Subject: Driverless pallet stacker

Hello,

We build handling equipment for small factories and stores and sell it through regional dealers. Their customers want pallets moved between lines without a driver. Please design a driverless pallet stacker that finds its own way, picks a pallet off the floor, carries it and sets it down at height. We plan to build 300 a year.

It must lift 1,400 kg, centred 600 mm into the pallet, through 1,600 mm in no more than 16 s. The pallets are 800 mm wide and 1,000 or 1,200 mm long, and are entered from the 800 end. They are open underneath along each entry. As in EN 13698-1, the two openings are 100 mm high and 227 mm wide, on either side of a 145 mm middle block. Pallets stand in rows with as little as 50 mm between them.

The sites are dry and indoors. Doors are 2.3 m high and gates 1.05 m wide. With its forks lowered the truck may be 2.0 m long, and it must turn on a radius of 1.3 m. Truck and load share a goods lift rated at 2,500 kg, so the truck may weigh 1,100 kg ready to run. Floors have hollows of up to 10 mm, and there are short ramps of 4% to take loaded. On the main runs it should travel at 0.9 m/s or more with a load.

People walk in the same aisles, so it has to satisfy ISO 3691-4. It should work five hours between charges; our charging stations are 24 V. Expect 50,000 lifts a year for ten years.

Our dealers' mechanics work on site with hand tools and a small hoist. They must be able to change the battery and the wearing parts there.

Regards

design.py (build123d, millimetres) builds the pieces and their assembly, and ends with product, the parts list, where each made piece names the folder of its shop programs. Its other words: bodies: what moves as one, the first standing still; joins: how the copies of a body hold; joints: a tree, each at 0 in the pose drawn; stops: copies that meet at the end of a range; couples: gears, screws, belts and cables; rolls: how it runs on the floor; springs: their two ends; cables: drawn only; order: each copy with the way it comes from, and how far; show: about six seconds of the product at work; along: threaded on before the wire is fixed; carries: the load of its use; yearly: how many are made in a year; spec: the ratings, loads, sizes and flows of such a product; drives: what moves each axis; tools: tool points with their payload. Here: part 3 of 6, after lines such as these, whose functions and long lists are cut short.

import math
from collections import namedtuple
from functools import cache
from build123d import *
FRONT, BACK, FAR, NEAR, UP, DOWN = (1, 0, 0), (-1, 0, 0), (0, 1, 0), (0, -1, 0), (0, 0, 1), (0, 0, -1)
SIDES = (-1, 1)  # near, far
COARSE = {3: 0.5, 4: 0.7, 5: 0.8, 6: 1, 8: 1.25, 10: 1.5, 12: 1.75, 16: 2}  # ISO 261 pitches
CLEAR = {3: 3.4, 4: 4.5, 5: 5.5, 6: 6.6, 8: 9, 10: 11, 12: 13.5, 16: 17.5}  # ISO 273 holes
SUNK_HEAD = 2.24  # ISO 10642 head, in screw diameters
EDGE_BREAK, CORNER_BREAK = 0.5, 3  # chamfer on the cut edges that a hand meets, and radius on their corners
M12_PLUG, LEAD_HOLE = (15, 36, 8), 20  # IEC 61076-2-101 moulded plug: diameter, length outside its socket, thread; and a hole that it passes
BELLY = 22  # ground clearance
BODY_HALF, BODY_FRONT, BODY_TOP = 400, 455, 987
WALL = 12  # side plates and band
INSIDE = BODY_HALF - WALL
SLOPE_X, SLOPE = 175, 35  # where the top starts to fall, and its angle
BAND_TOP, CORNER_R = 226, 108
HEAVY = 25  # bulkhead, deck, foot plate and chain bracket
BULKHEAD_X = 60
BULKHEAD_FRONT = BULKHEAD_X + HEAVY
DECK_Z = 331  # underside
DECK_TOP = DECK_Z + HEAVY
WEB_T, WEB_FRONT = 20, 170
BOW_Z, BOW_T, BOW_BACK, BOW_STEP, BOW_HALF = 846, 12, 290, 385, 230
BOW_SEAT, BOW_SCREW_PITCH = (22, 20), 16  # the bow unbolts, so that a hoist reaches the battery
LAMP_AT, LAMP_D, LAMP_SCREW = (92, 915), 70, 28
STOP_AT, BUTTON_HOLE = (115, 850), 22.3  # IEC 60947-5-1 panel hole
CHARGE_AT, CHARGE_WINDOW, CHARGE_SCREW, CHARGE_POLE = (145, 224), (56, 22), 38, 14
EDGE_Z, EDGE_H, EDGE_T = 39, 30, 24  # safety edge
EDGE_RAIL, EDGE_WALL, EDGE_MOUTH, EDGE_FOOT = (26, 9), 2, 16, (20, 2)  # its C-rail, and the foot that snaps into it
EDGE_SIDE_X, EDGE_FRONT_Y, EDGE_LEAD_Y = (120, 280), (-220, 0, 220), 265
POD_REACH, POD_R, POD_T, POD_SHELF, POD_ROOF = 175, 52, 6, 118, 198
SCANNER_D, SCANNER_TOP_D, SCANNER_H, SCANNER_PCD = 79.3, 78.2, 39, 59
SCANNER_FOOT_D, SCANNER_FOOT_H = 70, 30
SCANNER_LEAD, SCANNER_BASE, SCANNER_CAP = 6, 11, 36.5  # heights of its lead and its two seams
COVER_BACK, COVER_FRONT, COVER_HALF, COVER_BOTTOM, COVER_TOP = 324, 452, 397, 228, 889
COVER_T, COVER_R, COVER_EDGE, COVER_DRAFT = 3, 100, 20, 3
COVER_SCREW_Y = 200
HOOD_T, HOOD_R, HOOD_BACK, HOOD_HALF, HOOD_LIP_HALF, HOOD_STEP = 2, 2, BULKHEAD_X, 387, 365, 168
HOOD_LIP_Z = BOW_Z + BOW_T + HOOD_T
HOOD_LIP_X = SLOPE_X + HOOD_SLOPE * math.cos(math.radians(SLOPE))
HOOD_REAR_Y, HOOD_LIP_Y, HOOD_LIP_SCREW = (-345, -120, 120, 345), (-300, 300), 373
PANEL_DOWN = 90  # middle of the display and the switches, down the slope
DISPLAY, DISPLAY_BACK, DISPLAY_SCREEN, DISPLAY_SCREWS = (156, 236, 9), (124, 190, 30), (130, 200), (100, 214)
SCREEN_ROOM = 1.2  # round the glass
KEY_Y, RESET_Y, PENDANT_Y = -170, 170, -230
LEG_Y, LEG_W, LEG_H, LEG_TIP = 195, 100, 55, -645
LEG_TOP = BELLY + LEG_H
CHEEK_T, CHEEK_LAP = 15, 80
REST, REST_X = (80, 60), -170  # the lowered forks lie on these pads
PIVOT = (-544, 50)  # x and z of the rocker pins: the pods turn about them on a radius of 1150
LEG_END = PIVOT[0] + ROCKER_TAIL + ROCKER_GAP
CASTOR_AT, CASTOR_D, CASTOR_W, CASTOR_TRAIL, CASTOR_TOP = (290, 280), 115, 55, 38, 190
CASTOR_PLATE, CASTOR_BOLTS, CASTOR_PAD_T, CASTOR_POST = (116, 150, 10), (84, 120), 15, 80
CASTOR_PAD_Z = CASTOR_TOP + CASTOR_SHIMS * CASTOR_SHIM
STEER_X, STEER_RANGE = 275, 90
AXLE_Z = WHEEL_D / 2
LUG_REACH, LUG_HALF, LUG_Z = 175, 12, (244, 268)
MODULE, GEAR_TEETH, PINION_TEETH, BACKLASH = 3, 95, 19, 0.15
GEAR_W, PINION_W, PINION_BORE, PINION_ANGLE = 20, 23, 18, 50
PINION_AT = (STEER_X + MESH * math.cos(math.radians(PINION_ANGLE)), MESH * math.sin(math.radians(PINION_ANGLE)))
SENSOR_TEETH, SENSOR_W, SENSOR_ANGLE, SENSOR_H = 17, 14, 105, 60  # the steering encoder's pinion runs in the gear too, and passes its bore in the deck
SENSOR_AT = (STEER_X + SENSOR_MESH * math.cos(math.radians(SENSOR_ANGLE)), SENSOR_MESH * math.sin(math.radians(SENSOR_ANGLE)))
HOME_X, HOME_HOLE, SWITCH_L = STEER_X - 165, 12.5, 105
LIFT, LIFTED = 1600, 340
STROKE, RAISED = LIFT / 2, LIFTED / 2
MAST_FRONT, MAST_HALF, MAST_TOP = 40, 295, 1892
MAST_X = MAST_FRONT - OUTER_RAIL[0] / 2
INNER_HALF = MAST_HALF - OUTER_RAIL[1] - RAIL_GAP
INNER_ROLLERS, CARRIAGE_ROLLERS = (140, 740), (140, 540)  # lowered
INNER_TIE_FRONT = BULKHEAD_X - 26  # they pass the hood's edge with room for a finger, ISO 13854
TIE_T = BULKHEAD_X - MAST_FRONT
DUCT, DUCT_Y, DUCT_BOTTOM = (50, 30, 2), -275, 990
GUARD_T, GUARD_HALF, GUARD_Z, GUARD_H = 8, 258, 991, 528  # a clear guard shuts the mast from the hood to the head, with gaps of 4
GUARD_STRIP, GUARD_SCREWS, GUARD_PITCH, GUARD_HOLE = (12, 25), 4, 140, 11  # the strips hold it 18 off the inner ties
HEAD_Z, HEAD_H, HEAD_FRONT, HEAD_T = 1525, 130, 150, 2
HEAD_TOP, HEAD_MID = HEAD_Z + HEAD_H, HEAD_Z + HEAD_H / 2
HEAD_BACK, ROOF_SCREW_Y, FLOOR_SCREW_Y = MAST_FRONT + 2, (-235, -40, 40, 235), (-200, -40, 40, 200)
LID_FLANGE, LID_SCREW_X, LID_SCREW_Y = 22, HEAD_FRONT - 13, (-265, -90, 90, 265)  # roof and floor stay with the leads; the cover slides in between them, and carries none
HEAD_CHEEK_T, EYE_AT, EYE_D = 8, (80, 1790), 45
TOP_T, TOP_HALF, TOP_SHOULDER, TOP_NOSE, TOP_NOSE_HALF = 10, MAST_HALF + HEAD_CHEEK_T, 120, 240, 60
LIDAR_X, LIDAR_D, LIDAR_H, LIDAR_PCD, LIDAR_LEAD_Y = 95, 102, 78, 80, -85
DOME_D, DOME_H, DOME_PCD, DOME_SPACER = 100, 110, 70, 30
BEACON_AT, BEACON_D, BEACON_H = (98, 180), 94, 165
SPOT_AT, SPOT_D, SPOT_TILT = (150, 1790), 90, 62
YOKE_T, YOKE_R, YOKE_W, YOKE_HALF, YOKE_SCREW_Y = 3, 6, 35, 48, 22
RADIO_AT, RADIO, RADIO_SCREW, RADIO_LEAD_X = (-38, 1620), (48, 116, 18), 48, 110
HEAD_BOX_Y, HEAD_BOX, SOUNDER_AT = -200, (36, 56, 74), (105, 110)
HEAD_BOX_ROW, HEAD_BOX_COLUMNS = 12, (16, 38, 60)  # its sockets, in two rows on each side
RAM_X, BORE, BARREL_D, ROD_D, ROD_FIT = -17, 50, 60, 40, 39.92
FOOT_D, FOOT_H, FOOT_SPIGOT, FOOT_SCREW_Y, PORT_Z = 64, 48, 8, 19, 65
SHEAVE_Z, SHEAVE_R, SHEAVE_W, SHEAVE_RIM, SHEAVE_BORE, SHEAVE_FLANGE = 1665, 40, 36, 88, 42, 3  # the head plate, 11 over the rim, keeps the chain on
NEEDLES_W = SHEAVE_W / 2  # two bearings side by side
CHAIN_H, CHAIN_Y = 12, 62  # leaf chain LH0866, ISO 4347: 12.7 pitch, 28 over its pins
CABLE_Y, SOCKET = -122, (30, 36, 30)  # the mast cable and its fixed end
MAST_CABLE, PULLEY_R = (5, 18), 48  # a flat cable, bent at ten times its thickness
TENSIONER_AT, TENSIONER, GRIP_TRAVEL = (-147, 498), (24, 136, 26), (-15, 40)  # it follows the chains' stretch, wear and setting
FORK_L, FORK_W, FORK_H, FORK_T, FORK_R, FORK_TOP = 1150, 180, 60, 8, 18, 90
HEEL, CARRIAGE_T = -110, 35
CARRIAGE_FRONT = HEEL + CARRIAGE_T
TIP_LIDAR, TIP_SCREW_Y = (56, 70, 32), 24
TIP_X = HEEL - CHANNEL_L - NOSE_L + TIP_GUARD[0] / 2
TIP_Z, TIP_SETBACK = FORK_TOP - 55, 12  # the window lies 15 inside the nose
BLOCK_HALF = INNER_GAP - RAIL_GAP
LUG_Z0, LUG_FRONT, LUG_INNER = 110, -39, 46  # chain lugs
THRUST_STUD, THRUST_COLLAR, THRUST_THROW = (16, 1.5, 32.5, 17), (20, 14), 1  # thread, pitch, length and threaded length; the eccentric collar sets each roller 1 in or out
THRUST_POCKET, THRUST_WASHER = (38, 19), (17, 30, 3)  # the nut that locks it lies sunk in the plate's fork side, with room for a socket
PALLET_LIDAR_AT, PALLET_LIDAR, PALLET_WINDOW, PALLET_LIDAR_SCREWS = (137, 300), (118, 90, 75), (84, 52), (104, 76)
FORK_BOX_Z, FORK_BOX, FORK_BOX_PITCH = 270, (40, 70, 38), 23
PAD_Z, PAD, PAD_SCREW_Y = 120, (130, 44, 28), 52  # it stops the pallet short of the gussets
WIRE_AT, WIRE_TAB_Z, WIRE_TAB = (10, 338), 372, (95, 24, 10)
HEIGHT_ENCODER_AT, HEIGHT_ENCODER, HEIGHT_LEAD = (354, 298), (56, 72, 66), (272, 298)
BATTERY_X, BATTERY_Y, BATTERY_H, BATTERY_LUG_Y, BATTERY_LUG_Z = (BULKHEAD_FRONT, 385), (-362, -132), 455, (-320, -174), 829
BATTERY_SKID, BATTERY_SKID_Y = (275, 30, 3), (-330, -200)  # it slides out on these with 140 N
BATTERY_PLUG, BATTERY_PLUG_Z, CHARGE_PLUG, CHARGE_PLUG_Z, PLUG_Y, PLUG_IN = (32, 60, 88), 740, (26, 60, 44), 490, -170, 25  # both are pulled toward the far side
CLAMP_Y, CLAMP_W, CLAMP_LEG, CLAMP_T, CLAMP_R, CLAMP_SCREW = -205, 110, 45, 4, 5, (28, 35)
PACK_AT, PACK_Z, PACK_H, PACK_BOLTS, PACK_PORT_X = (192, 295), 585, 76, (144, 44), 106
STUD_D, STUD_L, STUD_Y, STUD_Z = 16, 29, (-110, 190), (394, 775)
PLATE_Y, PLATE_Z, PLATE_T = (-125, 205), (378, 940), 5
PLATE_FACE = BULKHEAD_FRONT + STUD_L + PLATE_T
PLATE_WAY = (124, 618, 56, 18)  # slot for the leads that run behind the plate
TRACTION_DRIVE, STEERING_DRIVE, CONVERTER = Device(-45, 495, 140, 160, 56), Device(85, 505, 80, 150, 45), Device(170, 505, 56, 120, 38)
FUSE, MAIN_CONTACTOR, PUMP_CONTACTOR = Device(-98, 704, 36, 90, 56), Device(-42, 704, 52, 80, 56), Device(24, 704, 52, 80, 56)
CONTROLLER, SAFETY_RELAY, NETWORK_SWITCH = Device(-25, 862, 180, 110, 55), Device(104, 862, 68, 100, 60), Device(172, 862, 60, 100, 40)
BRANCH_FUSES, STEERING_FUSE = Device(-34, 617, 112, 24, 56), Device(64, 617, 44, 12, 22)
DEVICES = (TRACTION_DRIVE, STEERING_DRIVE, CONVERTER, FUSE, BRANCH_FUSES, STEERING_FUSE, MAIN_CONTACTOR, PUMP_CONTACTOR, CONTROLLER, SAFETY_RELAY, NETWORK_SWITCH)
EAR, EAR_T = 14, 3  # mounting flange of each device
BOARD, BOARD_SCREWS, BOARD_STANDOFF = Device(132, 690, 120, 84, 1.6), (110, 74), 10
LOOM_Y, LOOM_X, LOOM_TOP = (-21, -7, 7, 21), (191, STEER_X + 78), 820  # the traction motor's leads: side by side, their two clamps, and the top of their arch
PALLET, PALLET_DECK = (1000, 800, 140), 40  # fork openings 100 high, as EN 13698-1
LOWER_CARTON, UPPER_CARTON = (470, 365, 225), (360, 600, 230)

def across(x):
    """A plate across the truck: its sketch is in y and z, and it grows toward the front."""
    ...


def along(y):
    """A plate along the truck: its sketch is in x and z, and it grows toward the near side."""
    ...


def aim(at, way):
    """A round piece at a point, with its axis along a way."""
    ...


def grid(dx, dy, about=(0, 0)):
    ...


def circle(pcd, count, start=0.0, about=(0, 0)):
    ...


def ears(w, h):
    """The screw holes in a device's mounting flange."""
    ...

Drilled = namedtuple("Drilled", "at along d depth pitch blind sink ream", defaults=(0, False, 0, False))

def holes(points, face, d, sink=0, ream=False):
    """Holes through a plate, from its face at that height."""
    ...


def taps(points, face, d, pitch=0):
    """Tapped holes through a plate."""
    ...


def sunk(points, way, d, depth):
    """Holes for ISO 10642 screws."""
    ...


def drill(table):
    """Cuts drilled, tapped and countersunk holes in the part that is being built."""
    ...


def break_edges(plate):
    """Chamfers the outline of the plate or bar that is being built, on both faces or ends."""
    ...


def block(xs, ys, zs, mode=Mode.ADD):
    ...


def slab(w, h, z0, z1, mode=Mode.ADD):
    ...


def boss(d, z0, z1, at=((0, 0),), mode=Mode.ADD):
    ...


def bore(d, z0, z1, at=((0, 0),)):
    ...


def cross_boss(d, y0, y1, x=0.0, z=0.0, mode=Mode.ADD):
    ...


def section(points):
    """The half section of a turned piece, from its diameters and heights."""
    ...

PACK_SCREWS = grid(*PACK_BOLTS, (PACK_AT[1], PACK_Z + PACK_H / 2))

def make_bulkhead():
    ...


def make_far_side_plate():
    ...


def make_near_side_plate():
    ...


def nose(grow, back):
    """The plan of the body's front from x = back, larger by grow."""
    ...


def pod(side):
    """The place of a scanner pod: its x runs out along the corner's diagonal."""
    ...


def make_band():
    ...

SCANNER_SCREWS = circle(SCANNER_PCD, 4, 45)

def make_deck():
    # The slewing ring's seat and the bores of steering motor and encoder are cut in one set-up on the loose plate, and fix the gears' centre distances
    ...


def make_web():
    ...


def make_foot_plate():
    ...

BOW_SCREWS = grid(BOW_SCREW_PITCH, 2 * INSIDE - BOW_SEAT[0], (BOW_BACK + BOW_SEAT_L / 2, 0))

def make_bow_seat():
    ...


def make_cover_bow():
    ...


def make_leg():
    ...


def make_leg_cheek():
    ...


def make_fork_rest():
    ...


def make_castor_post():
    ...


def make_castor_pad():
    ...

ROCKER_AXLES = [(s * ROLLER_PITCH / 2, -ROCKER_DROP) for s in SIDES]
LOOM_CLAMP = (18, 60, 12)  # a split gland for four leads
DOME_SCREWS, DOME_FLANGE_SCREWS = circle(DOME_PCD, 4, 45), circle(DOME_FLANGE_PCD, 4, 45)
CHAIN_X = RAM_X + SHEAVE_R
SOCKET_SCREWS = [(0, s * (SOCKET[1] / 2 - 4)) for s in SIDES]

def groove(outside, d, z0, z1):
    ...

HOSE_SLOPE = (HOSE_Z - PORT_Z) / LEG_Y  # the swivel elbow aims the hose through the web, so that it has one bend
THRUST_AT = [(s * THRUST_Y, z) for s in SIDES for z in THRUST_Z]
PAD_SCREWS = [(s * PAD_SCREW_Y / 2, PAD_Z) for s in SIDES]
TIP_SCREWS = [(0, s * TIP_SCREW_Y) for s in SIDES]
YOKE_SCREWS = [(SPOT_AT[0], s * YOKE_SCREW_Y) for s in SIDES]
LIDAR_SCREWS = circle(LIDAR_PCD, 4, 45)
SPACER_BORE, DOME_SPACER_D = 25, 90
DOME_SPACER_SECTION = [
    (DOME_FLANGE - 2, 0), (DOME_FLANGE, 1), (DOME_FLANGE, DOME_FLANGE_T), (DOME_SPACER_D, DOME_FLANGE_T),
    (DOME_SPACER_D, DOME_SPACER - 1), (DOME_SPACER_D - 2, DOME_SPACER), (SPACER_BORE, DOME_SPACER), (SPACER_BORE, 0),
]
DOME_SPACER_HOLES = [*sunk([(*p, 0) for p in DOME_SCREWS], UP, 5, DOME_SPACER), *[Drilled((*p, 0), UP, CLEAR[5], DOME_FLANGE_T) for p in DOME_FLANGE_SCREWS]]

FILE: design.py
SCANNER_FOOT_SECTION = [(SCANNER_FOOT_D - 2, 0), (SCANNER_FOOT_D, 1), (SCANNER_FOOT_D, SCANNER_FOOT_H - 1), (SCANNER_FOOT_D - 2, SCANNER_FOOT_H), (SPACER_BORE, SCANNER_FOOT_H), (SPACER_BORE, 0)]
SCANNER_FOOT_HOLES = holes(SCANNER_SCREWS, SCANNER_FOOT_H, CLEAR[3])


def make_dome_spacer():
    with BuildPart() as spacer:
        revolve(section(DOME_SPACER_SECTION), Axis.Z)
        drill(DOME_SPACER_HOLES)
    return spacer.part


def make_scanner_foot():
    with BuildPart() as foot:
        revolve(section(SCANNER_FOOT_SECTION), Axis.Z)
        drill(SCANNER_FOOT_HOLES)
    return foot.part


def folded(points, thickness, radius):
    """The edge of a folded sheet in x and z. The points run along one face, and the metal lies to their right."""
    corners = [Vector(x, z) for x, z in points]
    ways = [(b - a).normalized() for a, b in zip(corners, corners[1:])]
    normals = [Vector(w.Y, -w.X) for w in ways]
    shifts = [normals[0], *[(a + b) / (1 + a.dot(b)) for a, b in zip(normals, normals[1:])], normals[-1]]
    others = [c + s * thickness for c, s in zip(corners, shifts)]
    with BuildSketch(Plane.XZ) as edge:
        Polygon(*[(p.X, p.Y) for p in corners + others[::-1]], align=None)
        for k, (a, b) in enumerate(zip(ways, ways[1:]), 1):
            inner, outer = (others[k], corners[k]) if a.cross(b).Z < 0 else (corners[k], others[k])
            fillet(edge.vertices().sort_by_distance(inner)[0], radius)
            fillet(edge.vertices().sort_by_distance(outer)[0], radius + thickness)
    return edge.sketch


HEAD_COVER_HALF, DUCT_WAY_X, BEACON_HOLE = MAST_HALF - 1, 79, 20.5
HEAD_COVER_FOLD = [(HEAD_FRONT - LID_FLANGE, HEAD_TOP), (HEAD_FRONT, HEAD_TOP), (HEAD_FRONT, HEAD_Z), (HEAD_FRONT - LID_FLANGE, HEAD_Z)]
ROOF_SCREWS, FLOOR_SCREWS = [[(MAST_FRONT + TIE_T / 2, y) for y in row] for row in (ROOF_SCREW_Y, FLOOR_SCREW_Y)]
LID_SCREWS, CLINCH_HOLE, DOME_WINDOW = [(LID_SCREW_X, y) for y in LID_SCREW_Y], 6.4, DOME_D + 3
RUBBER_GROMMET_HOLE = 30  # hole in the panel
RUBBER_GROMMET_T = 2  # panel thickness
RUBBER_GROMMET_BORE = 24  # bore, for the cable
RUBBER_GROMMET_OD = 37  # flange diameter
RUBBER_GROMMET_F = 2.2  # flange thickness, each side
RUBBER_GROMMET_H = 6.4  # height over all
RUBBER_GROMMET_SKIN = 0  # skin that closes the bore at the outer face, 0 if open
RADIO_GROMMET = (5.5, 26, 21.5, 2)  # bore, flange, the bead that holds it, and their thickness


def head_sheet(screws, unit_hole, units, grommet):
    with BuildSketch() as plan:
        with Locations((HEAD_BACK, 0)):
            RectangleRounded(HEAD_FRONT - HEAD_BACK, 2 * HEAD_COVER_HALF, 2, align=(Align.MIN, Align.CENTER))
        for d, places in ((CLEAR[5], screws + LID_SCREWS), (unit_hole, units), (RUBBER_GROMMET_HOLE, [grommet])):
            with Locations(*places):
                Circle(d / 2, mode=Mode.SUBTRACT)
    return plan.sketch


def roof_outline():
    return head_sheet(ROOF_SCREWS, BEACON_HOLE, [(BEACON_AT[0], s * BEACON_AT[1]) for s in SIDES], (LIDAR_X, LIDAR_LEAD_Y))


def floor_outline():
    return head_sheet(FLOOR_SCREWS, BUTTON_HOLE, [SOUNDER_AT], (DUCT_WAY_X, DUCT_Y))


def make_head_roof():
    with BuildPart() as roof:
        extrude(roof_outline(), amount=HEAD_T)
        break_edges(roof)
    return roof.part


def make_head_floor():
    with BuildPart() as floor:
        extrude(floor_outline(), amount=HEAD_T)
        break_edges(floor)
    return floor.part


def make_head_cover():
    with BuildPart() as cover:
        extrude(folded(HEAD_COVER_FOLD, HEAD_T, HEAD_T), amount=HEAD_COVER_HALF, both=True)
        chamfer(cover.faces().sort_by(Axis.X)[-1].edges().filter_by(Axis.Z), EDGE_BREAK)  # both ends, round the outside
        bore(CLINCH_HOLE, HEAD_Z, HEAD_TOP, LID_SCREWS)
        drill([Drilled((HEAD_FRONT, 0, HEAD_MID), BACK, DOME_WINDOW, HEAD_T)])
    return cover.part


@cache
def make_clinch_nut():
    with BuildPart() as nut:
        boss(8.7, 0, 2)
        boss(CLINCH_HOLE, -0.9, 0)
        bore(5, -0.9, 2)
    return nut.part


def make_rubber_grommet_grommet():
    with BuildPart() as grommet:
        with Locations((0, 0, RUBBER_GROMMET_F / 2), (0, 0, -RUBBER_GROMMET_T - RUBBER_GROMMET_F / 2)):
            Cylinder(RUBBER_GROMMET_OD / 2, RUBBER_GROMMET_F)
        fillet(grommet.edges(), 0.4 * RUBBER_GROMMET_F)
        with Locations((0, 0, -RUBBER_GROMMET_T / 2)):
            Cylinder(RUBBER_GROMMET_HOLE / 2, RUBBER_GROMMET_T)  # the groove that the panel sits in
        with Locations((0, 0, RUBBER_GROMMET_F - RUBBER_GROMMET_SKIN)):
            Cylinder(RUBBER_GROMMET_BORE / 2, RUBBER_GROMMET_H - RUBBER_GROMMET_SKIN, align=(Align.CENTER, Align.CENTER, Align.MAX), mode=Mode.SUBTRACT)
        rims = grommet.edges().filter_by(GeomType.CIRCLE).filter_by(lambda e: abs(e.radius - RUBBER_GROMMET_BORE / 2) < 0.01).sort_by(Axis.Z)
        fillet(rims[:1] if RUBBER_GROMMET_SKIN else rims, 0.2 * RUBBER_GROMMET_F)
    return grommet.part


def make_radio_grommet():
    inside, flange, bead, lip = RADIO_GROMMET
    with BuildPart() as grommet:
        waist = [(bead, 0), (LEAD_HOLE, 0), (LEAD_HOLE, HEAD_CHEEK_T), (flange, HEAD_CHEEK_T)]
        revolve(section([(inside, -lip), (LEAD_HOLE - 1, -lip), *waist, (flange, HEAD_CHEEK_T + lip), (inside, HEAD_CHEEK_T + lip)]), Axis.Z)
    return grommet.part


YOKE_DROP = MAST_TOP - SPOT_AT[1]
YOKE_FOLD = [(-YOKE_HALF - YOKE_T, -YOKE_DROP - YOKE_W / 2), (-YOKE_HALF - YOKE_T, 0), (YOKE_HALF + YOKE_T, 0), (YOKE_HALF + YOKE_T, -YOKE_DROP - YOKE_W / 2)]
YOKE_HOLES = [*[Drilled((y, 0, 0), DOWN, CLEAR[6], YOKE_T) for _, y in YOKE_SCREWS], *[Drilled((s * (YOKE_HALF + YOKE_T), 0, -YOKE_DROP), (-s, 0, 0), CLEAR[8], YOKE_T) for s in SIDES]]


def make_spot_yoke():
    with BuildPart() as yoke:
        extrude(folded(YOKE_FOLD, YOKE_T, YOKE_R), amount=YOKE_W / 2, both=True)
        drill(YOKE_HOLES)
    return yoke.part


CLAMP_FOLD = [(CLAMP_LEG, 0), (0, 0), (0, CLAMP_LEG)]
CLAMP_SLOT = (15, CLEAR[8])  # it is pushed against the battery, then screwed down


def make_battery_clamp():
    with BuildPart() as clamp:
        extrude(folded(CLAMP_FOLD, CLAMP_T, CLAMP_R), amount=CLAMP_W / 2, both=True)
        with BuildSketch():
            with Locations(*[(CLAMP_SCREW[0], s * CLAMP_SCREW[1]) for s in SIDES]):
                SlotOverall(*CLAMP_SLOT)
        extrude(amount=CLAMP_T, mode=Mode.SUBTRACT)
    return clamp.part


HOOD_FOLD = [(HOOD_BACK, BODY_TOP), (SLOPE_X, BODY_TOP), (HOOD_LIP_X, HOOD_LIP_Z), (BOW_STEP + 5, HOOD_LIP_Z)]
HOOD_FACE = Location((SLOPE_X, 0, BODY_TOP), (0, SLOPE, 0))  # x runs down the slope
PANEL = HOOD_FACE * Pos(PANEL_DOWN, 0)
HOOD_SCREWS = [(BULKHEAD_X + HEAVY / 2, y, BODY_TOP) for y in HOOD_REAR_Y] + [(HOOD_LIP_SCREW, y, HOOD_LIP_Z) for y in HOOD_LIP_Y]
HOOD_NOTCH, HOOD_HOLE = (MAST_FRONT + DUCT[0] + 2 - HOOD_BACK, DUCT[1] + 6), 7.5
HOOD_WINDOW = (DISPLAY_BACK[0] + 1, DISPLAY_BACK[1] + 1)

def make_hood():
    with BuildPart() as hood:
        extrude(folded(HOOD_FOLD, HOOD_T, HOOD_R), amount=HOOD_HALF, both=True)
        with Locations(*[HOOD_FACE * Pos(HOOD_STEP, s * HOOD_HALF) for s in SIDES]):
            Box(200, 2 * (HOOD_HALF - HOOD_LIP_HALF), 100, align=(Align.MIN, Align.CENTER, Align.CENTER), mode=Mode.SUBTRACT)  # tucks under the front cover
        with Locations((HOOD_BACK, DUCT_Y, BODY_TOP)):
            Box(2 * HOOD_NOTCH[0], HOOD_NOTCH[1], 4 * HOOD_T, mode=Mode.SUBTRACT)
        top = hood.faces().sort_by(Axis.Z)[-1].edges()
        chamfer([e for e in top if e.center().X < HOOD_BACK + 0.1 or abs(e.center().Y) > HOOD_HALF - 0.1], EDGE_BREAK)  # the rear edge, and both sides down the slope
        with BuildSketch(Plane(PANEL)):
            Rectangle(*HOOD_WINDOW)
            with Locations(*grid(*DISPLAY_SCREWS)):
                Circle(CLEAR[4] / 2)
            with Locations((0, KEY_Y), (0, RESET_Y), (0, PENDANT_Y)):
                Circle(BUTTON_HOLE / 2)
        extrude(amount=-HOOD_T, mode=Mode.SUBTRACT)
        drill([Drilled(p, DOWN, HOOD_HOLE, HOOD_T) for p in HOOD_SCREWS])
    return hood.part


def cover_form(inset, back, bottom):
    """The front cover's shape, inset from its outside; it draws toward the front."""
    slope, front = math.tan(math.radians(COVER_DRAFT)), COVER_FRONT - inset
    fall_back, fall_front = inset + (back - COVER_BACK) * slope, inset + (front - COVER_BACK) * slope
    with BuildPart() as form:
        with BuildSketch(Plane.XY.offset(bottom)) as plan:
            Polygon((back, fall_back - COVER_HALF), (front, fall_front - COVER_HALF), (front, COVER_HALF - fall_front), (back, COVER_HALF - fall_back), align=None)
            fillet(plan.vertices().group_by(Axis.X)[-1], COVER_R - inset)
        extrude(amount=COVER_TOP + 10 - bottom)
        split(bisect_by=Plane((back, 0, COVER_TOP - fall_back), z_dir=(slope, 0, 1)), keep=Keep.BOTTOM)
        fillet(form.faces().sort_by(Axis.Z)[-1].edges().sort_by(Axis.X)[1:], COVER_EDGE - inset)
    return form.part


COVER_SCREWS = [(COVER_FRONT, s * COVER_SCREW_Y, z) for s in SIDES for z in (DECK_Z + HEAVY / 2, BOW_Z + BOW_T / 2)]
SLEEVE = (6.4, 8.5, 18, 1)  # bore, shank, flange and its thickness
COVER_FLOAT = 0.2  # the sleeves take the screws' load, and the cover is free to grow
COVER_HOLES = [Drilled(p, BACK, 11, COVER_T + 1) for p in COVER_SCREWS]


def make_front_cover():
    with BuildPart() as cover:
        add(cover_form(0, COVER_BACK, COVER_BOTTOM))
        add(cover_form(COVER_T, COVER_BACK - 5, COVER_BOTTOM - 5), mode=Mode.SUBTRACT)
        drill(COVER_HOLES)
    return cover.part


@cache
def make_sleeve(panel):
    inside, shank, flange, lip = SLEEVE
    with BuildPart() as sleeve:
        revolve(section([(inside, -panel), (shank, -panel), (shank, COVER_FLOAT), (flange, COVER_FLOAT), (flange, COVER_FLOAT + lip), (inside, COVER_FLOAT + lip)]), Axis.Z)
    return sleeve.part


EDGE_SCREWS = [((x, s * (BODY_HALF + EDGE_WALL), EDGE_Z), (0, s, 0)) for s in SIDES for x in EDGE_SIDE_X] + [((BODY_FRONT + EDGE_WALL, y, EDGE_Z), FRONT) for y in EDGE_FRONT_Y]
EDGE_LIP = EDGE_RAIL[1] - EDGE_WALL


def edge_strip(inner, outer, height, mode=Mode.ADD):
    """A strip round the body's foot, between two distances from its skin."""
    extrude(Pos(0, 0, EDGE_Z) * (nose(outer, 2) - nose(inner, 0)), amount=height / 2, both=True, mode=mode)


def make_edge_rail():
    height, depth = EDGE_RAIL
    with BuildPart() as rail:
        edge_strip(0, depth, height)
        edge_strip(EDGE_WALL, EDGE_LIP, height - 2 * EDGE_WALL, Mode.SUBTRACT)
        edge_strip(EDGE_WALL, depth, EDGE_MOUTH, Mode.SUBTRACT)
        drill([Drilled(p, -Vector(way), CLEAR[5], EDGE_WALL + 1) for p, way in EDGE_SCREWS])
        drill([Drilled((BODY_FRONT + EDGE_WALL, EDGE_LEAD_Y, EDGE_Z), BACK, 8, EDGE_WALL + 1)])
    return rail.part


def make_safety_edge():
    with BuildPart() as edge:
        edge_strip(0, EDGE_T, EDGE_H)
        fillet((edge.edges().group_by(Axis.Z)[0] + edge.edges().group_by(Axis.Z)[-1]).filter_by_position(Axis.X, 10, BODY_FRONT + EDGE_T), 8)
        extrude(nose(EDGE_RAIL[1], 0), amount=BAND_TOP, mode=Mode.SUBTRACT)
        edge_strip(EDGE_LIP, EDGE_RAIL[1], EDGE_MOUTH - 0.4)
        edge_strip(EDGE_LIP - EDGE_FOOT[1], EDGE_LIP, EDGE_FOOT[0])
    return edge.part


# Electrical plate and what it carries
STUDS = [(y, z) for y in STUD_Y for z in STUD_Z]
DEVICE_SCREWS = [(d.y + y, d.z + z) for d in DEVICES for y, z in ears(d.w, d.h)]
BOARD_POSTS = grid(*BOARD_SCREWS, BOARD[:2])
PLATE_HOLES = [*taps(DEVICE_SCREWS, PLATE_T, 4), *taps(BOARD_POSTS, PLATE_T, 3)]


def make_electrical_plate():
    with BuildPart() as plate:
        block(PLATE_Y, PLATE_Z, (0, PLATE_T))
        fillet(plate.edges().filter_by(Axis.Z), 8)
        bore(CLEAR[6], 0, PLATE_T, STUDS)
        with BuildSketch():
            with Locations(PLATE_WAY[:2]):
                SlotOverall(*PLATE_WAY[2:])
        extrude(amount=PLATE_T, mode=Mode.SUBTRACT)
        drill(PLATE_HOLES)
    return plate.part


def make_io_board():
    with BuildPart() as board:
        slab(BOARD.w, BOARD.h, 0, BOARD.d)
        bore(3.2, 0, BOARD.d, grid(*BOARD_SCREWS))
    return board.part


def flanged_case(w, h, d):
    with BuildPart() as case:
        slab(w, h, 0, d)
        fillet(case.edges().filter_by(Axis.Z), 3)
        slab(w, h + 2 * EAR, 0, EAR_T)
        bore(CLEAR[4], 0, EAR_T, ears(w, h))
    return case.part


def sockets(points, w, h, face):
    with Locations(*[(*p, face) for p in points]):
        Box(w, h, 12, mode=Mode.SUBTRACT)


def fins(w, h, face, y):
    with Locations((0, y, face)):
        with GridLocations(10, 0, int(w // 10) - 1, 1):
            Box(5, h, 16, mode=Mode.SUBTRACT)


DRIVE_LOOM_Y, DRIVE_MINUS = -24, (-45, 58, 4)  # middle of the motor's leads; the minus bar's place and rise


def make_traction_drive():
    y, _, w, h, d = TRACTION_DRIVE
    with BuildPart() as drive:
        add(flanged_case(w, h, d))
        fins(w, h / 2, d, -h / 4)
        sockets([(45, 20)], 16, 12, d)
        with Locations((*DRIVE_MINUS[:2], d)):
            Box(44, 20, 2 * DRIVE_MINUS[2])
        with Locations((DRIVE_LOOM_Y - y, h / 2, d)):
            Box(64, 36, 28, align=(Align.CENTER, Align.MAX, Align.MIN))  # hood over the motor's terminals
        with Locations((DRIVE_LOOM_Y - y, h / 2, LOOM_X[0] - PLATE_FACE)):
            Box(*LOOM_CLAMP[1:], LOOM_CLAMP[0], align=(Align.CENTER, Align.MIN, Align.CENTER))
    return drive.part


def make_steering_drive():
    _, _, w, h, d = STEERING_DRIVE
    with BuildPart() as drive:
        add(flanged_case(w, h, d))
        fins(w, h / 2, d, -h / 4)
        sockets([(s * 20, 20) for s in SIDES], 16, 12, d)
    return drive.part


def make_converter():
    _, _, w, h, d = CONVERTER
    with BuildPart() as converter:
        add(flanged_case(w, h, d))
        fins(w, 0.7 * h, d, -0.15 * h)
    return converter.part


STUD_RISE = 14


def make_fuse_holder():
    _, _, w, h, d = FUSE
    with BuildPart() as fuse:
        add(flanged_case(w, h, d - STUD_RISE))
        slab(20, 36, 0, d - 2)
        boss(12, 0, d, [(0, s * 28) for s in SIDES])
    return fuse.part


BRANCH_PITCH = 44


def make_branch_fuses():
    """The middle stud feeds both fuses, and a tab on the far side the steering fuse."""
    _, _, w, h, d = BRANCH_FUSES
    with BuildPart() as fuses:
        add(flanged_case(w, h, d - STUD_RISE))
        slab(2 * BRANCH_PITCH, 10, 0, d - 8)
        boss(12, 0, d, [(k * BRANCH_PITCH, 0) for k in (-1, 0, 1)])
    return fuses.part


def make_steering_fuse():
    return flanged_case(*STEERING_FUSE[2:])


def make_contactor():
    _, _, w, h, d = MAIN_CONTACTOR
    with BuildPart() as contactor:
        add(flanged_case(w, h, d - STUD_RISE))
        boss(12, 0, d, grid(28, 44))
    return contactor.part


def make_controller():
    _, _, w, h, d = CONTROLLER
    with BuildPart() as controller:
        add(flanged_case(w, h, d))
        fins(w, h / 2, d, h / 4)
    return controller.part


def make_safety_relay():
    _, _, w, h, d = SAFETY_RELAY
    with BuildPart() as relay:
        add(flanged_case(w, h, d))
        sockets([(x, s * 42) for x in range(-25, 26, 10) for s in SIDES], 8, 10, d)
    return relay.part


def make_network_switch():
    _, _, w, h, d = NETWORK_SWITCH
    with BuildPart() as switch:
        add(flanged_case(w, h, d))
        sockets([(-14, y) for y in (-30, -10, 10, 30)], 12, 14, d)
    return switch.part


def ports(size, places):
    """M12 sockets in a box's two sides. Wherever their pins differ, so does their coding or their number of pins."""
    return [Drilled((s * size[0] / 2, y, z), (-s, 0, 0), 12, M12_PLUG[2] + 1, 1) for s, y, z in places]


HEAD_PORTS = ports(HEAD_BOX, [(s, row * HEAD_BOX_ROW, z) for z in HEAD_BOX_COLUMNS for s in SIDES for row in SIDES if (s, row, z) != (-1, -1, HEAD_BOX_COLUMNS[-1])])
FORK_PORTS = ports(FORK_BOX, [(s, -k * FORK_BOX_PITCH, FORK_BOX[2] / 2) for s, k in ((-1, -1), (-1, 0), (-1, 1), (1, 0), (1, 1))])


def make_head_box():
    with BuildPart() as box:
        add(flanged_case(*HEAD_BOX))
        drill(HEAD_PORTS)
    return box.part


def make_carriage_box():
    with BuildPart() as box:
        add(flanged_case(*FORK_BOX))
        drill(FORK_PORTS)
    return box.part


@cache
def make_sensor_plug():
    d, length, thread = M12_PLUG
    with BuildPart() as plug:
        revolve(section([(0, -thread), (11, -thread), (12, 0.5 - thread), (12, 0), (d, 0), (d, 11), (13, 11), (13, 24), (10, length), (0, length)]), Axis.Z)  # ring, body and bend relief
        bore(8, -thread, length)  # the lead runs through it to the contacts; one bore for all leads
    return plug.part


def make_height_encoder():
    w, h, d = HEIGHT_ENCODER
    with BuildPart() as encoder:
        add(flanged_case(w, h, d))
        cross_boss(12, h / 2, h / 2 + 12, HEIGHT_ENCODER_AT[0] - WIRE_AT[1], BULKHEAD_X - WIRE_AT[0])  # wire outlet
    return encoder.part


BATTERY_Z, BATTERY_LUG_T, BATTERY_MID = DECK_TOP + BATTERY_SKID[2], 6, (sum(BATTERY_X) / 2, sum(BATTERY_Y) / 2)
BATTERY_TOP, PLUG_X, PLUG_WALL = BATTERY_Z + BATTERY_H, BATTERY_X[1] + 20, 3
BATTERY_EYE, BATTERY_HANDLE, BATTERY_HANDLE_Z = (50, 8, 26), (140, 44, 14), 600  # width, thickness and hole; length, reach and bar
PLUGS = ((BATTERY_PLUG, BATTERY_PLUG_Z), (CHARGE_PLUG, CHARGE_PLUG_Z))
PLUG_PLAY, CONTACT_D, CONTACT_L, CONTACT_GRIP = 0.4, 10, 20, 0.04  # the plug's slotted sleeves are sprung open by the socket's pins


def make_battery():
    length, reach, bar = BATTERY_HANDLE
    with BuildPart() as battery:
        block(BATTERY_X, BATTERY_Y, (BATTERY_Z, BATTERY_TOP))
        chamfer(battery.edges().filter_by(Axis.Z).group_by(Axis.X)[0] + battery.edges().filter_by(Axis.Y).group_by(Axis.X)[0].sort_by(Axis.Z)[:1], 14)
        with Locations(*[(BATTERY_MID[0] + 6, y, DECK_TOP) for y in BATTERY_SKID_Y]):
            Box(*BATTERY_SKID, align=(Align.CENTER, Align.CENTER, Align.MIN))
        chamfer(battery.edges().group_by(Axis.Z)[0], 1.5)
        for y in BATTERY_LUG_Y:
            block((BATTERY_X[0], BATTERY_X[0] + BATTERY_LUG_T), (y - 20, y + 20), (BATTERY_TOP, BATTERY_LUG_Z + 14))
        with BuildSketch(Plane.XZ.offset(-BATTERY_MID[1])):
            with Locations((BATTERY_MID[0], BATTERY_TOP)):
                SlotOverall(1.6 * BATTERY_EYE[0], BATTERY_EYE[0], rotation=90)
            with Locations((BATTERY_MID[0], BATTERY_TOP + 0.3 * BATTERY_EYE[0])):
                Circle(BATTERY_EYE[2] / 2, mode=Mode.SUBTRACT)  # lifting eye
        extrude(amount=BATTERY_EYE[1] / 2, both=True)
        with BuildSketch(Plane.XY.offset(BATTERY_HANDLE_Z)):
            with Locations((BATTERY_X[1], BATTERY_MID[1])):
                RectangleRounded(2 * reach, length, bar + 6)
                RectangleRounded(2 * (reach - bar), length - 2 * bar, 6, mode=Mode.SUBTRACT)  # handle
        extrude(amount=bar)
        for (w, long, h), z in PLUGS:
            mouth = PLUG_Y - long + PLUG_IN
            block((BATTERY_X[1], PLUG_X + w / 2 + PLUG_WALL), (mouth - long, mouth), (z - h / 2 - PLUG_WALL, z + h / 2 + PLUG_WALL))
            add(Pos(PLUG_X, PLUG_Y, z) * plug_body(w + PLUG_PLAY, long, h + PLUG_PLAY), mode=Mode.SUBTRACT)
            for s in SIDES:
                cross_boss(CONTACT_D, PLUG_Y - long, PLUG_Y - long + CONTACT_L, PLUG_X, z + s * h / 4)
        drill([Drilled((BATTERY_X[0] + BATTERY_LUG_T, y, BATTERY_LUG_Z), BACK, CLEAR[10], BATTERY_LUG_T) for y in BATTERY_LUG_Y])
    return battery.part


def plug_body(w, long, h):
    """From its back at y = 0 toward the near side; one cut corner is its key."""
    with BuildPart() as body:
        block((-w / 2, w / 2), (-long, 0), (-h / 2, h / 2))
        chamfer(body.edges().filter_by(Axis.Y).group_by(Axis.X)[-1].sort_by(Axis.Z)[-1], 6)
    return body.part


def gripped_plug(w, long, h):
    with BuildPart() as plug:
        add(plug_body(w, long, h))
        chamfer(plug.faces().sort_by(Axis.Y)[0].edges(), 1)
        block((0, w / 2 + 14), (-10, 0), (8 - h / 2, h / 2 - 8))  # grip
        for s in SIDES:
            cross_boss(CONTACT_D - CONTACT_GRIP, -long, CONTACT_L + 1 - long, z=s * h / 4, mode=Mode.SUBTRACT)
    return plug.part


def make_battery_plug():
    return gripped_plug(*BATTERY_PLUG)


def make_charging_plug():
    return gripped_plug(*CHARGE_PLUG)


PACK_TERMINALS = 68
PACK_EAR_T, PACK_MOTOR_D, PACK_MOTOR_H, PACK_TANK_D, PACK_TANK_H = 12, 114, 180, 140, 210


def make_power_pack():
    """On the pack's axis, with the tank below z = 0."""
    back = BULKHEAD_FRONT - PACK_AT[0]
    with BuildPart() as pack:
        boss(PACK_MOTOR_D, 0, PACK_H + PACK_MOTOR_H)
        fillet(pack.edges().group_by(Axis.Z)[-1], 12)
        block((-24, 44), (-PACK_TERMINALS, -30), (PACK_H + 25, PACK_H + 75))
        block((back, 60), (-58, 58), (0, PACK_H))
        block((back, back + PACK_EAR_T), (-84, 84), (0, PACK_H))
        boss(24, -30, 0, [(PACK_PORT_X - PACK_AT[0], 0)])  # pressure port
        revolve(section([(0, -PACK_TANK_H), (PACK_TANK_D - 30, -PACK_TANK_H), (PACK_TANK_D, 15 - PACK_TANK_H), (PACK_TANK_D, -30), (112, -12), (112, 0), (0, 0)]), Axis.Z)  # tank round the pump
        with Locations((PACK_TANK_D / 2 + 6, 0, -52)):
            Cylinder(15, 20, rotation=(0, 90, 0))  # filler cap
        for y, d, length in ((-28, 38, 62), (28, 24, 34)):  # lowering valve, relief valve
            with Locations((60 + length / 2, y, PACK_H / 2)):
                Cylinder(d / 2, length, rotation=(0, 90, 0))
        drill([Drilled((back + PACK_EAR_T, y - PACK_AT[1], z - PACK_Z), BACK, CLEAR[10], PACK_EAR_T) for y, z in PACK_SCREWS])
    return pack.part


# Sensors, lamps and switches
TOP_LIDAR_HOLES = [Drilled((*p, 0), UP, 4, 8, COARSE[4]) for p in LIDAR_SCREWS]
SCANNER_HOLES = [Drilled((*p, 0), UP, 3, 5, COARSE[3]) for p in SCANNER_SCREWS]
DOME_HOLES = [Drilled((*p, 0), UP, 5, 12, COARSE[5]) for p in DOME_SCREWS]
PALLET_LIDAR_HOLES = [Drilled((*p, 0), UP, 5, 12, COARSE[5]) for p in grid(*PALLET_LIDAR_SCREWS)]
TIP_LIDAR_HOLES = [Drilled((*p, 0), UP, 4, 9, COARSE[4]) for p in TIP_SCREWS]
DISPLAY_HOLES = [Drilled((*p, 0), UP, 4, 7, COARSE[4]) for p in grid(*DISPLAY_SCREWS)]
SPOT_HOLES = [Drilled((0, s * YOKE_HALF, 0), (0, -s, 0), 8, 14, COARSE[8]) for s in SIDES]
LIDAR_BASE, LIDAR_LEAD_Z, DOME_BASE = 34, 10, 64


def make_top_lidar():
    with BuildPart() as lidar:
        boss(LIDAR_D, 0, LIDAR_BASE)
        chamfer(lidar.edges().filter_by(GeomType.CIRCLE), 1)
        cross_boss(12, -LIDAR_D / 2 - 8, 0, z=LIDAR_LEAD_Z)
        drill(TOP_LIDAR_HOLES)
    return lidar.part


def make_top_lidar_window():
    with BuildPart() as window:
        boss(LIDAR_D - 3, LIDAR_BASE, LIDAR_H - 10)
        boss(LIDAR_D, LIDAR_H - 10, LIDAR_H)
        fillet(window.edges().group_by(Axis.Z)[-1], 4)
    return window.part


def make_dome_lidar():
    with BuildPart() as lidar:
        boss(DOME_D, 0, DOME_BASE)
        with Locations((0, 0, DOME_BASE)):
            Sphere(DOME_H - DOME_BASE)
        drill(DOME_HOLES)
    return lidar.part


def make_low_scanner():
    with BuildPart() as scanner:
        base, cap = groove(SCANNER_D, SCANNER_D - 1.2, SCANNER_BASE - 0.4, SCANNER_BASE), groove(SCANNER_TOP_D, SCANNER_TOP_D - 1.2, SCANNER_CAP, SCANNER_CAP + 0.4)
        revolve(section([(0, 0), (SCANNER_D, 0), *base, *cap, (SCANNER_TOP_D, SCANNER_H), (0, SCANNER_H)]), Axis.Z)  # base, window and cap, with their seams
        fillet(scanner.edges().group_by(Axis.Z)[-1], 1.8)
        with BuildSketch(Plane.YZ.offset(-SCANNER_D / 2)):
            with Locations((0, SCANNER_LEAD)):
                SlotOverall(15, 9)  # Ethernet, and the lead for supply, field select and outputs
        extrude(amount=9, both=True)
        drill(SCANNER_HOLES)
    return scanner.part


def make_pallet_lidar():
    with BuildPart() as lidar:
        slab(*PALLET_LIDAR[:2], 0, PALLET_LIDAR[2])
        fillet(lidar.edges().filter_by(Axis.Z), 4)
        slab(PALLET_WINDOW[0] - 6, PALLET_WINDOW[1] - 8, -12, 0)  # window
        drill(PALLET_LIDAR_HOLES)
    return lidar.part


def make_tip_lidar():
    with BuildPart() as lidar:
        slab(*TIP_LIDAR[:2], 0, TIP_LIDAR[2])
        boss(48, 4, TIP_LIDAR[2], [(-TIP_LIDAR[0] / 2, 0)])  # window
        drill(TIP_LIDAR_HOLES)
    return lidar.part


def make_pallet_switch():
    with BuildPart() as pad:
        slab(*PAD[:2], 0, PAD[2])
        fillet(pad.edges().group_by(Axis.Z)[-1], 3)
        drill(sunk([(y, 0, PAD[2]) for y, _ in PAD_SCREWS], DOWN, 4, PAD[2]))
    return pad.part


def make_mast_cable_socket():
    with BuildPart() as end:
        slab(*SOCKET[:2], 0, 4)
        slab(SOCKET[0] - 4, MAST_CABLE[1] + 2, 0, SOCKET[2])
        bore(CLEAR[4], 0, 4, SOCKET_SCREWS)
    return end.part


def make_display():
    with BuildPart() as display:
        slab(*DISPLAY[:2], 0, DISPLAY[2])
        fillet(display.edges().filter_by(Axis.Z), 8)
        slab(*DISPLAY_BACK[:2], -DISPLAY_BACK[2], 0)
        slab(DISPLAY_SCREEN[0] + 2 * SCREEN_ROOM, DISPLAY_SCREEN[1] + 2 * SCREEN_ROOM, DISPLAY[2] - 1, DISPLAY[2], Mode.SUBTRACT)
        drill(DISPLAY_HOLES)
    return display.part


def make_screen():
    with BuildPart() as screen:
        slab(*DISPLAY_SCREEN, DISPLAY[2] - 1, DISPLAY[2])
    return screen.part


BEACON_BASE, BEACON_STUD = 14, -16


def make_beacon_base():
    with BuildPart() as base:
        boss(BEACON_D, 0, BEACON_BASE)
        boss(20, BEACON_STUD, 0)
    return base.part


def make_beacon_dome():
    with BuildPart() as dome:
        with Locations((0, 0, BEACON_BASE)):
            Cone(BEACON_D / 2 - 1, BEACON_D / 2 - 4, BEACON_H - BEACON_BASE, align=(Align.CENTER, Align.CENTER, Align.MIN))
        fillet(dome.edges().group_by(Axis.Z)[-1], 32)
    return dome.part


SPOT_FACE = 32


def make_spot_lamp():
    with BuildPart() as lamp:
        revolve(section([(0, -34), (54, -34), (SPOT_D, -12), (SPOT_D, SPOT_FACE + 3), (SPOT_D - 10, SPOT_FACE + 3), (SPOT_D - 10, SPOT_FACE), (0, SPOT_FACE)]), Axis.Z)
        cross_boss(20, -YOKE_HALF, YOKE_HALF)
        drill(SPOT_HOLES)
    return lamp.part


def make_spot_lens():
    with BuildPart() as lens:
        boss(SPOT_D - 10, SPOT_FACE, SPOT_FACE + 10)
        fillet(lens.edges().group_by(Axis.Z)[-1], 6)
    return lens.part


def make_radio():
    with BuildPart() as radio:
        slab(*RADIO[:2], 0, RADIO[2])
        fillet(radio.edges().filter_by(Axis.Z), 8)
        fillet(radio.edges().group_by(Axis.Z)[-1], 3)
        screws = [(0, s * RADIO_SCREW) for s in SIDES]
        bore(CLEAR[4], 0, RADIO[2], screws)
        bore(8, EAR_T, RADIO[2], screws)
    return radio.part


def make_side_lamp():
    with BuildPart() as lamp:
        boss(LAMP_D, 0, 14)
        fillet(lamp.edges().group_by(Axis.Z)[-1], 9)
        screws = [(0, s * LAMP_SCREW) for s in SIDES]
        bore(CLEAR[4], 0, 14, screws)
        bore(8, EAR_T, 14, screws)
    return lamp.part


def make_charging_block():
    with BuildPart() as part:
        with BuildSketch():
            SlotOverall(2 * CHARGE_SCREW + 18, CHARGE_WINDOW[1] + 8)
        extrude(amount=EAR_T)
        slab(CHARGE_WINDOW[0] - 6, CHARGE_WINDOW[1] - 6, -WALL - 4, 0)
        with Locations(*[(s * CHARGE_POLE, 0, EAR_T) for s in SIDES]):
            Box(20, 10, 4)  # contacts
        bore(CLEAR[4], 0, EAR_T, [(s * CHARGE_SCREW, 0) for s in SIDES])
    return part.part


STOP_NECK, STOP_DEEP, BUTTON_DEEP = 13, 47, 40


def make_stop_button():
    with BuildPart() as body:
        boss(29.5, 0, 11)
        boss(22, -STOP_NECK, 0)
        boss(21, -STOP_DEEP, 0)  # two contact blocks
    return body.part


def make_stop_mushroom():
    with BuildPart() as head:
        boss(40, 16, 32)
        fillet(head.edges().group_by(Axis.Z)[-1], 9)
        boss(18, 11, 16)
    return head.part


def panel_unit():
    with BuildPart() as unit:
        boss(29, 0, 6)
        chamfer(unit.edges().group_by(Axis.Z)[-1], 1)
        boss(22, -14, 0)
        boss(20, -BUTTON_DEEP, 0)
    return unit.part


def make_key_switch():
    with BuildPart() as switch:
        add(panel_unit())
        boss(18, 6, 10)
        slab(2, 10, 4, 10, Mode.SUBTRACT)
    return switch.part


def make_reset_button():
    with BuildPart() as button:
        add(panel_unit())
        boss(21, 6, 9)
    return button.part


def make_pendant_socket():
    with BuildPart() as socket:
        add(panel_unit())
        boss(25, 6, 16)  # screw cap
    return socket.part


def make_sounder():
    with BuildPart() as sounder:
        add(panel_unit())
        bore(3, 2, 6, circle(14, 6))
    return sounder.part


@cache
def make_proximity_switch():
    with BuildPart() as switch:
        boss(12, 0, SWITCH_L - 10)
        boss(9, 0, SWITCH_L)
    return switch.part


# The load
def make_pallet():
    length, width, height = PALLET
    under = PALLET_DECK - height
    with BuildPart() as pallet:
        slab(length, width, under, PALLET_DECK)
        fillet(pallet.edges().filter_by(Axis.Z), 30)
        with Locations(*[(0, s * LEG_Y, under / 2) for s in SIDES]):
            Box(length, FORK_W + 60, -under, mode=Mode.SUBTRACT)
        with Locations(*[(s * length / 4.4, 0, under / 2 + 10) for s in SIDES]):
            Box(length / 3.4, width, -under - 20, mode=Mode.SUBTRACT)
        with Locations((0, 0, PALLET_DECK)):
            with GridLocations(length / 7.4, width / 6.4, 7, 6):
                Box(length / 9, width / 8, 1.6 * PALLET_DECK, mode=Mode.SUBTRACT)
    return pallet.part


def carton(length, width, height):
    with BuildPart() as box:
        slab(length, width, 0, height)
        slab(length - 10, width - 10, 5, height - 5, Mode.SUBTRACT)
        slab(length - 20, 2, height - 5, height, Mode.SUBTRACT)  # between the flaps
    return box.part


def make_lower_carton():
    return carton(*LOWER_CARTON)


def make_upper_carton():
    return carton(*UPPER_CARTON)


# Standard parts
CAP_HEAD = {3: 5.5, 4: 7, 5: 8.5, 6: 10, 8: 13, 10: 16, 12: 18, 16: 24}
HEX_KEY = {3: 2.5, 4: 3, 5: 4, 6: 5, 8: 6, 10: 8, 12: 10, 16: 14}
SCREWS = {  # ISO standard, diameter, length; class 8.8 or better, set with thread locker
    "Castor screw": (4762, 10, 25), "Wheel bolt": (4762, 10, 25), "Inner ring screw": (4762, 8, 55), "Outer ring screw": (4762, 10, 45), "Motor screw": (4762, 8, 30),
    "Pinion screw": (4762, 6, 16), "Stop screw": (4762, 12, 16), "Steering motor screw": (4762, 6, 25), "Mast screw": (4762, 16, 45), "Head plate screw": (4762, 6, 35),
    "Crosshead screw": (4762, 10, 40), "Foot screw": (10642, 8, 40), "Piston screw": (4762, 12, 45), "Bracket screw": (4762, 12, 40), "Cable socket screw": (4762, 4, 12),
    "Tip lidar screw": (10642, 4, 12), "Pallet lidar screw": (10642, 5, 45), "Pallet switch screw": (10642, 4, 35), "Carriage box screw": (4762, 4, 12),
    "Height encoder screw": (4762, 4, 12), "Top plate screw": (7380, 8, 25), "Post screw": (4762, 10, 25), "Top lidar screw": (4762, 4, 14), "Yoke screw": (4762, 6, 12),
    "Spot screw": (4762, 8, 16), "Dome screw": (10642, 5, 40), "Dome flange screw": (4762, 5, 16), "Head box screw": (4762, 4, 12), "Head cover screw": (7380, 5, 12), "Radio screw": (4762, 4, 10),
    "Battery screw": (4762, 10, 25), "Clamp screw": (4762, 8, 20), "Pack screw": (4762, 10, 35), "Plate screw": (4762, 6, 16), "Device screw": (4762, 4, 8),
    "Board screw": (4762, 3, 6), "Scanner screw": (4762, 3, 40), "Side lamp screw": (4762, 4, 12), "Charging block screw": (7380, 4, 12), "Hood screw": (7380, 6, 12),
    "Display screw": (4762, 4, 8), "Cover screw": (7380, 6, 16), "Safety edge screw": (7380, 5, 12), "Bow screw": (4762, 6, 25), "Tensioner screw": (4762, 4, 12),
    "Stop post screw": (4762, 16, 110), "Steering encoder screw": (4762, 6, 25), "Guard screw": (7380, 6, 20),
}


@cache
def make_screw(name):
    """ISO 4762 cap screw, ISO 7380 button head or ISO 10642 countersunk screw."""
    standard, d, length = SCREWS[name]
    shank = [(0, -length), (d - 0.8, -length), (d, 0.4 - length)]
    head = {
        4762: [(d, 0), (CAP_HEAD[d], 0), (CAP_HEAD[d], 0.9 * d), (CAP_HEAD[d] - 0.2 * d, d), (0, d)],
        7380: [(d, 0), (1.8 * d, 0), (1.8 * d, 0.1 * d), (1.45 * d, 0.36 * d), (0.85 * d, 0.55 * d), (0, 0.55 * d)],
        10642: [(d, (1 - SUNK_HEAD) * d / 2), (SUNK_HEAD * d, 0), (0, 0)],
    }[standard]
    with BuildPart() as screw:
        revolve(section(shank + head), Axis.Z)
        with BuildSketch(Plane.XY.offset(head[-1][1])):
            RegularPolygon(HEX_KEY[d] / (2 if standard == 4762 else 2.5), 6, major_radius=False)
        extrude(amount=-0.42 * d, mode=Mode.SUBTRACT)
    return screw.part


@cache
def make_nut(d, flats, height):
    with BuildPart() as nut:
        with BuildSketch():
            RegularPolygon(flats / 2, 6, major_radius=False)
            Circle(d / 2, mode=Mode.SUBTRACT)
        extrude(amount=height)
    return nut.part


@cache
def make_ring(inside, outside, height):
    """A washer, shim, bush, seal or bearing ring."""
    with BuildPart() as ring:
        boss(outside, 0, height)
        bore(inside, 0, height)
    return ring.part


@cache
def make_circlip(groove_d, width, lug, thickness, hole):
    """DIN 471, as fitted."""
    inner = groove_d / 2
    with BuildPart() as clip:
        with BuildSketch() as flat:
            with Locations((0, 0.2 * width)):
                Circle(inner + 0.8 * width)
            with Locations(*[(s * 2 * hole, -0.6 * inner) for s in SIDES]):
                Rectangle(2 * hole, inner + lug, align=(Align.CENTER, Align.MAX))
            Circle(inner + lug, mode=Mode.INTERSECT)
            Circle(inner, mode=Mode.SUBTRACT)
            Rectangle(2 * hole, inner + 2 * lug, align=(Align.CENTER, Align.MAX), mode=Mode.SUBTRACT)
            fillet(flat.vertices(), 0.15 * width)
            with Locations(*[(s * 2 * hole, -math.sqrt((inner + lug - hole) ** 2 - 4 * hole**2)) for s in SIDES]):
                Circle(hole / 2, mode=Mode.SUBTRACT)  # for the pliers
        extrude(amount=thickness)
    return clip.part


@cache
def make_spring_pin(d, length):
    """ISO 8752, as fitted: free, it is a tenth larger."""
    with BuildPart() as pin:
        boss(d, -length, 0)
        chamfer(pin.edges().filter_by(GeomType.CIRCLE), 0.1 * d)
        bore(0.6 * d, -length, 0)
        block((-0.3, 0.3), (0, d), (-length, 0), Mode.SUBTRACT)
    return pin.part


@cache
def make_standoff():
    with BuildPart() as standoff:
        boss(6.49, 0, BOARD_STANDOFF)
        chamfer(standoff.edges().filter_by(GeomType.CIRCLE), 0.44)
        with BuildSketch():
            RegularPolygon(2.75, 6, major_radius=False, rotation=30)
        extrude(amount=BOARD_STANDOFF, mode=Mode.INTERSECT)
        boss(2.35, -0.75, 0)
        boss(3, -6, -0.75)
        chamfer(standoff.edges().group_by(Axis.Z)[0], 0.3)
        bore(3, BOARD_STANDOFF - 6, BOARD_STANDOFF)
    return standoff.part


FORKS, STAGE = Pos(0, 0, LIFTED), Pos(0, 0, RAISED)
STEER, RAM = Pos(STEER_X, 0), Pos(RAM_X, 0)
WHEEL = STEER * Pos(0, 0, AXLE_Z)
PINION, SENSOR_PINION = [Pos(*at) * Rot(0, 0, angle * (1 + GEAR_TEETH / count) + 180 + 180 / count) for at, angle, count in ((PINION_AT, PINION_ANGLE, PINION_TEETH), (SENSOR_AT, SENSOR_ANGLE, SENSOR_TEETH))]
CASTORS = [Pos(CASTOR_AT[0], s * CASTOR_AT[1]) for s in SIDES]
ROLLERS = [(PIVOT[0] + x, s * LEG_Y) for s in SIDES for x, _ in ROCKER_AXLES]
INNER_STUBS = [STAGE * aim((MAST_X, s * INNER_HALF, z), (0, s, 0)) for s in SIDES for z in INNER_ROLLERS]
CARRIAGE_STUBS = [FORKS * aim((MAST_X, s * BLOCK_HALF, z), (0, s, 0)) for s in SIDES for z in CARRIAGE_ROLLERS]
STUBS = INNER_STUBS + CARRIAGE_STUBS
THRUSTS = [FORKS * aim((CARRIAGE_FRONT, y, z + THRUST_THROW), FRONT) for y, z in THRUST_AT]
THRUST_SEATS = [FORKS * aim((HEEL + THRUST_POCKET[1], y, z + THRUST_THROW), BACK) for y, z in THRUST_AT]
BURST_VALVE = aim((RAM_X, 0, PORT_Z), FRONT) * Rot(0, 0, math.degrees(math.atan(HOSE_SLOPE)))

SHEAVE_ENDS = [STAGE * aim((RAM_X, 0, SHEAVE_Z), (0, s, 0)) for s in SIDES]
SHEAVES = [end * Pos(0, 0, CHAIN_Y - SHEAVE_W / 2) for end in SHEAVE_ENDS]
SHEAVE_BEARINGS = [at * Pos(0, 0, z) for at in SHEAVES for z in (0, NEEDLES_W)]
PULLEY = SHEAVE_ENDS[0] * Pos(0, 0, -CABLE_Y)
ANCHORS = [Pos(CHAIN_X, s * CHAIN_Y, HEAD_Z + HEAVY) for s in SIDES] + [FORKS * Pos(RAM_X - SHEAVE_R, s * CHAIN_Y, LUG_Z0 + HEAVY) for s in SIDES]
HEELS = [FORKS * Pos(HEEL, s * LEG_Y, FORK_TOP) for s in SIDES]
TIPS = [FORKS * Pos(TIP_X, s * LEG_Y, TIP_Z) for s in SIDES]
ON_TENSIONER = FORKS * across(CARRIAGE_FRONT) * Pos(*TENSIONER_AT)
ON_HEAD_BOX, ON_FORK_BOX = across(BULKHEAD_X) * Pos(HEAD_BOX_Y, HEAD_MID), FORKS * across(CARRIAGE_FRONT) * Pos(CABLE_Y, FORK_BOX_Z) * Rot(0, 0, 90)
PORTS = [box * aim(h.at, (-h.along[0], 0, 0)) for box, table in ((ON_FORK_BOX, FORK_PORTS), (ON_HEAD_BOX, HEAD_PORTS)) for h in table]
HEAD_FACES = ((HEAD_TOP + HEAD_T, UP), (HEAD_Z - HEAD_T, DOWN))
GUARD = Pos(MAST_FRONT + GUARD_STRIP[0] + GUARD_T / 2, 0, GUARD_Z)
SCANNERS = [pod(s) * Pos(POD_REACH, 0) for s in SIDES]
BEACONS = [Pos(BEACON_AT[0], s * BEACON_AT[1], HEAD_TOP + HEAD_T) for s in SIDES]
LIDAR = Pos(LIDAR_X, 0, MAST_TOP + TOP_T)
SPOT = Location((SPOT_AT[0], 0, SPOT_AT[1]), (0, 90 + SPOT_TILT, 0))
SOUNDER = aim((*SOUNDER_AT, HEAD_Z - HEAD_T), DOWN)
PANEL_UNITS = [PANEL * Pos(0, y) for y in (KEY_Y, RESET_Y, PENDANT_Y)]
PACK = Pos(*PACK_AT, PACK_Z)
LOAD = FORKS * Pos(HEEL - PAD[2] - PALLET[0] / 2, 0, FORK_TOP)
FLIP = Rot(180, 0, 0)
SWITCH_GAP = 2
HOME_Z, LIMIT_X = LUG_Z[1] + SWITCH_GAP, INNER_TIE_FRONT + SWITCH_GAP


def on_side(side, point, out=0.0):
    """On the outside of a side plate, facing out."""
    return aim((point[0], side * (BODY_HALF + out), point[1]), (0, side, 0))


def on_plate(device):
    return across(PLATE_FACE) * Pos(device.y, device.z)


if __name__ == "__main__":
    assembly = Compound(children=[
        across(BULKHEAD_X) * make_bulkhead(),  # Bulkhead-1
        along(-INSIDE) * make_near_side_plate(),  # Near side plate-1
        along(BODY_HALF) * make_far_side_plate(),  # Far side plate-1
        Location() * make_band(),  # Band-1
        Pos(0, 0, DECK_Z) * make_deck(),  # Deck-1
        *[along(s * LEG_Y + WEB_T / 2) * make_web() for s in SIDES],  # Web
        Pos(0, 0, BELLY) * make_foot_plate(),  # Foot plate-1
        *[aim((BOW_BACK, s * (INSIDE - BOW_SEAT[0] / 2), BOW_Z - BOW_SEAT[1] / 2), FRONT) * make_bow_seat() for s in SIDES],  # Bow seat
        Pos(0, 0, BOW_Z) * make_cover_bow(),  # Cover bow-1
        *[Pos(*p, BOW_Z + BOW_T) * make_screw("Bow screw") for p in BOW_SCREWS],  # Bow screw
        *[aim((LEG_END, s * LEG_Y, BELLY + LEG_H / 2), FRONT) * make_leg() for s in SIDES],  # Leg
        *[along(s * LEG_Y + y) * make_leg_cheek() for s in SIDES for y in (-LEG_W / 2, LEG_W / 2 + CHEEK_T)],  # Leg cheek
        *[Pos(REST_X, s * LEG_Y, LEG_TOP) * make_fork_rest() for s in SIDES],  # Fork rest
        *[at * Pos(0, 0, CASTOR_PAD_Z + CASTOR_PAD_T) * make_castor_post() for at in CASTORS],  # Castor post
        *[at * Pos(0, 0, CASTOR_PAD_Z) * make_castor_pad() for at in CASTORS],  # Castor pad
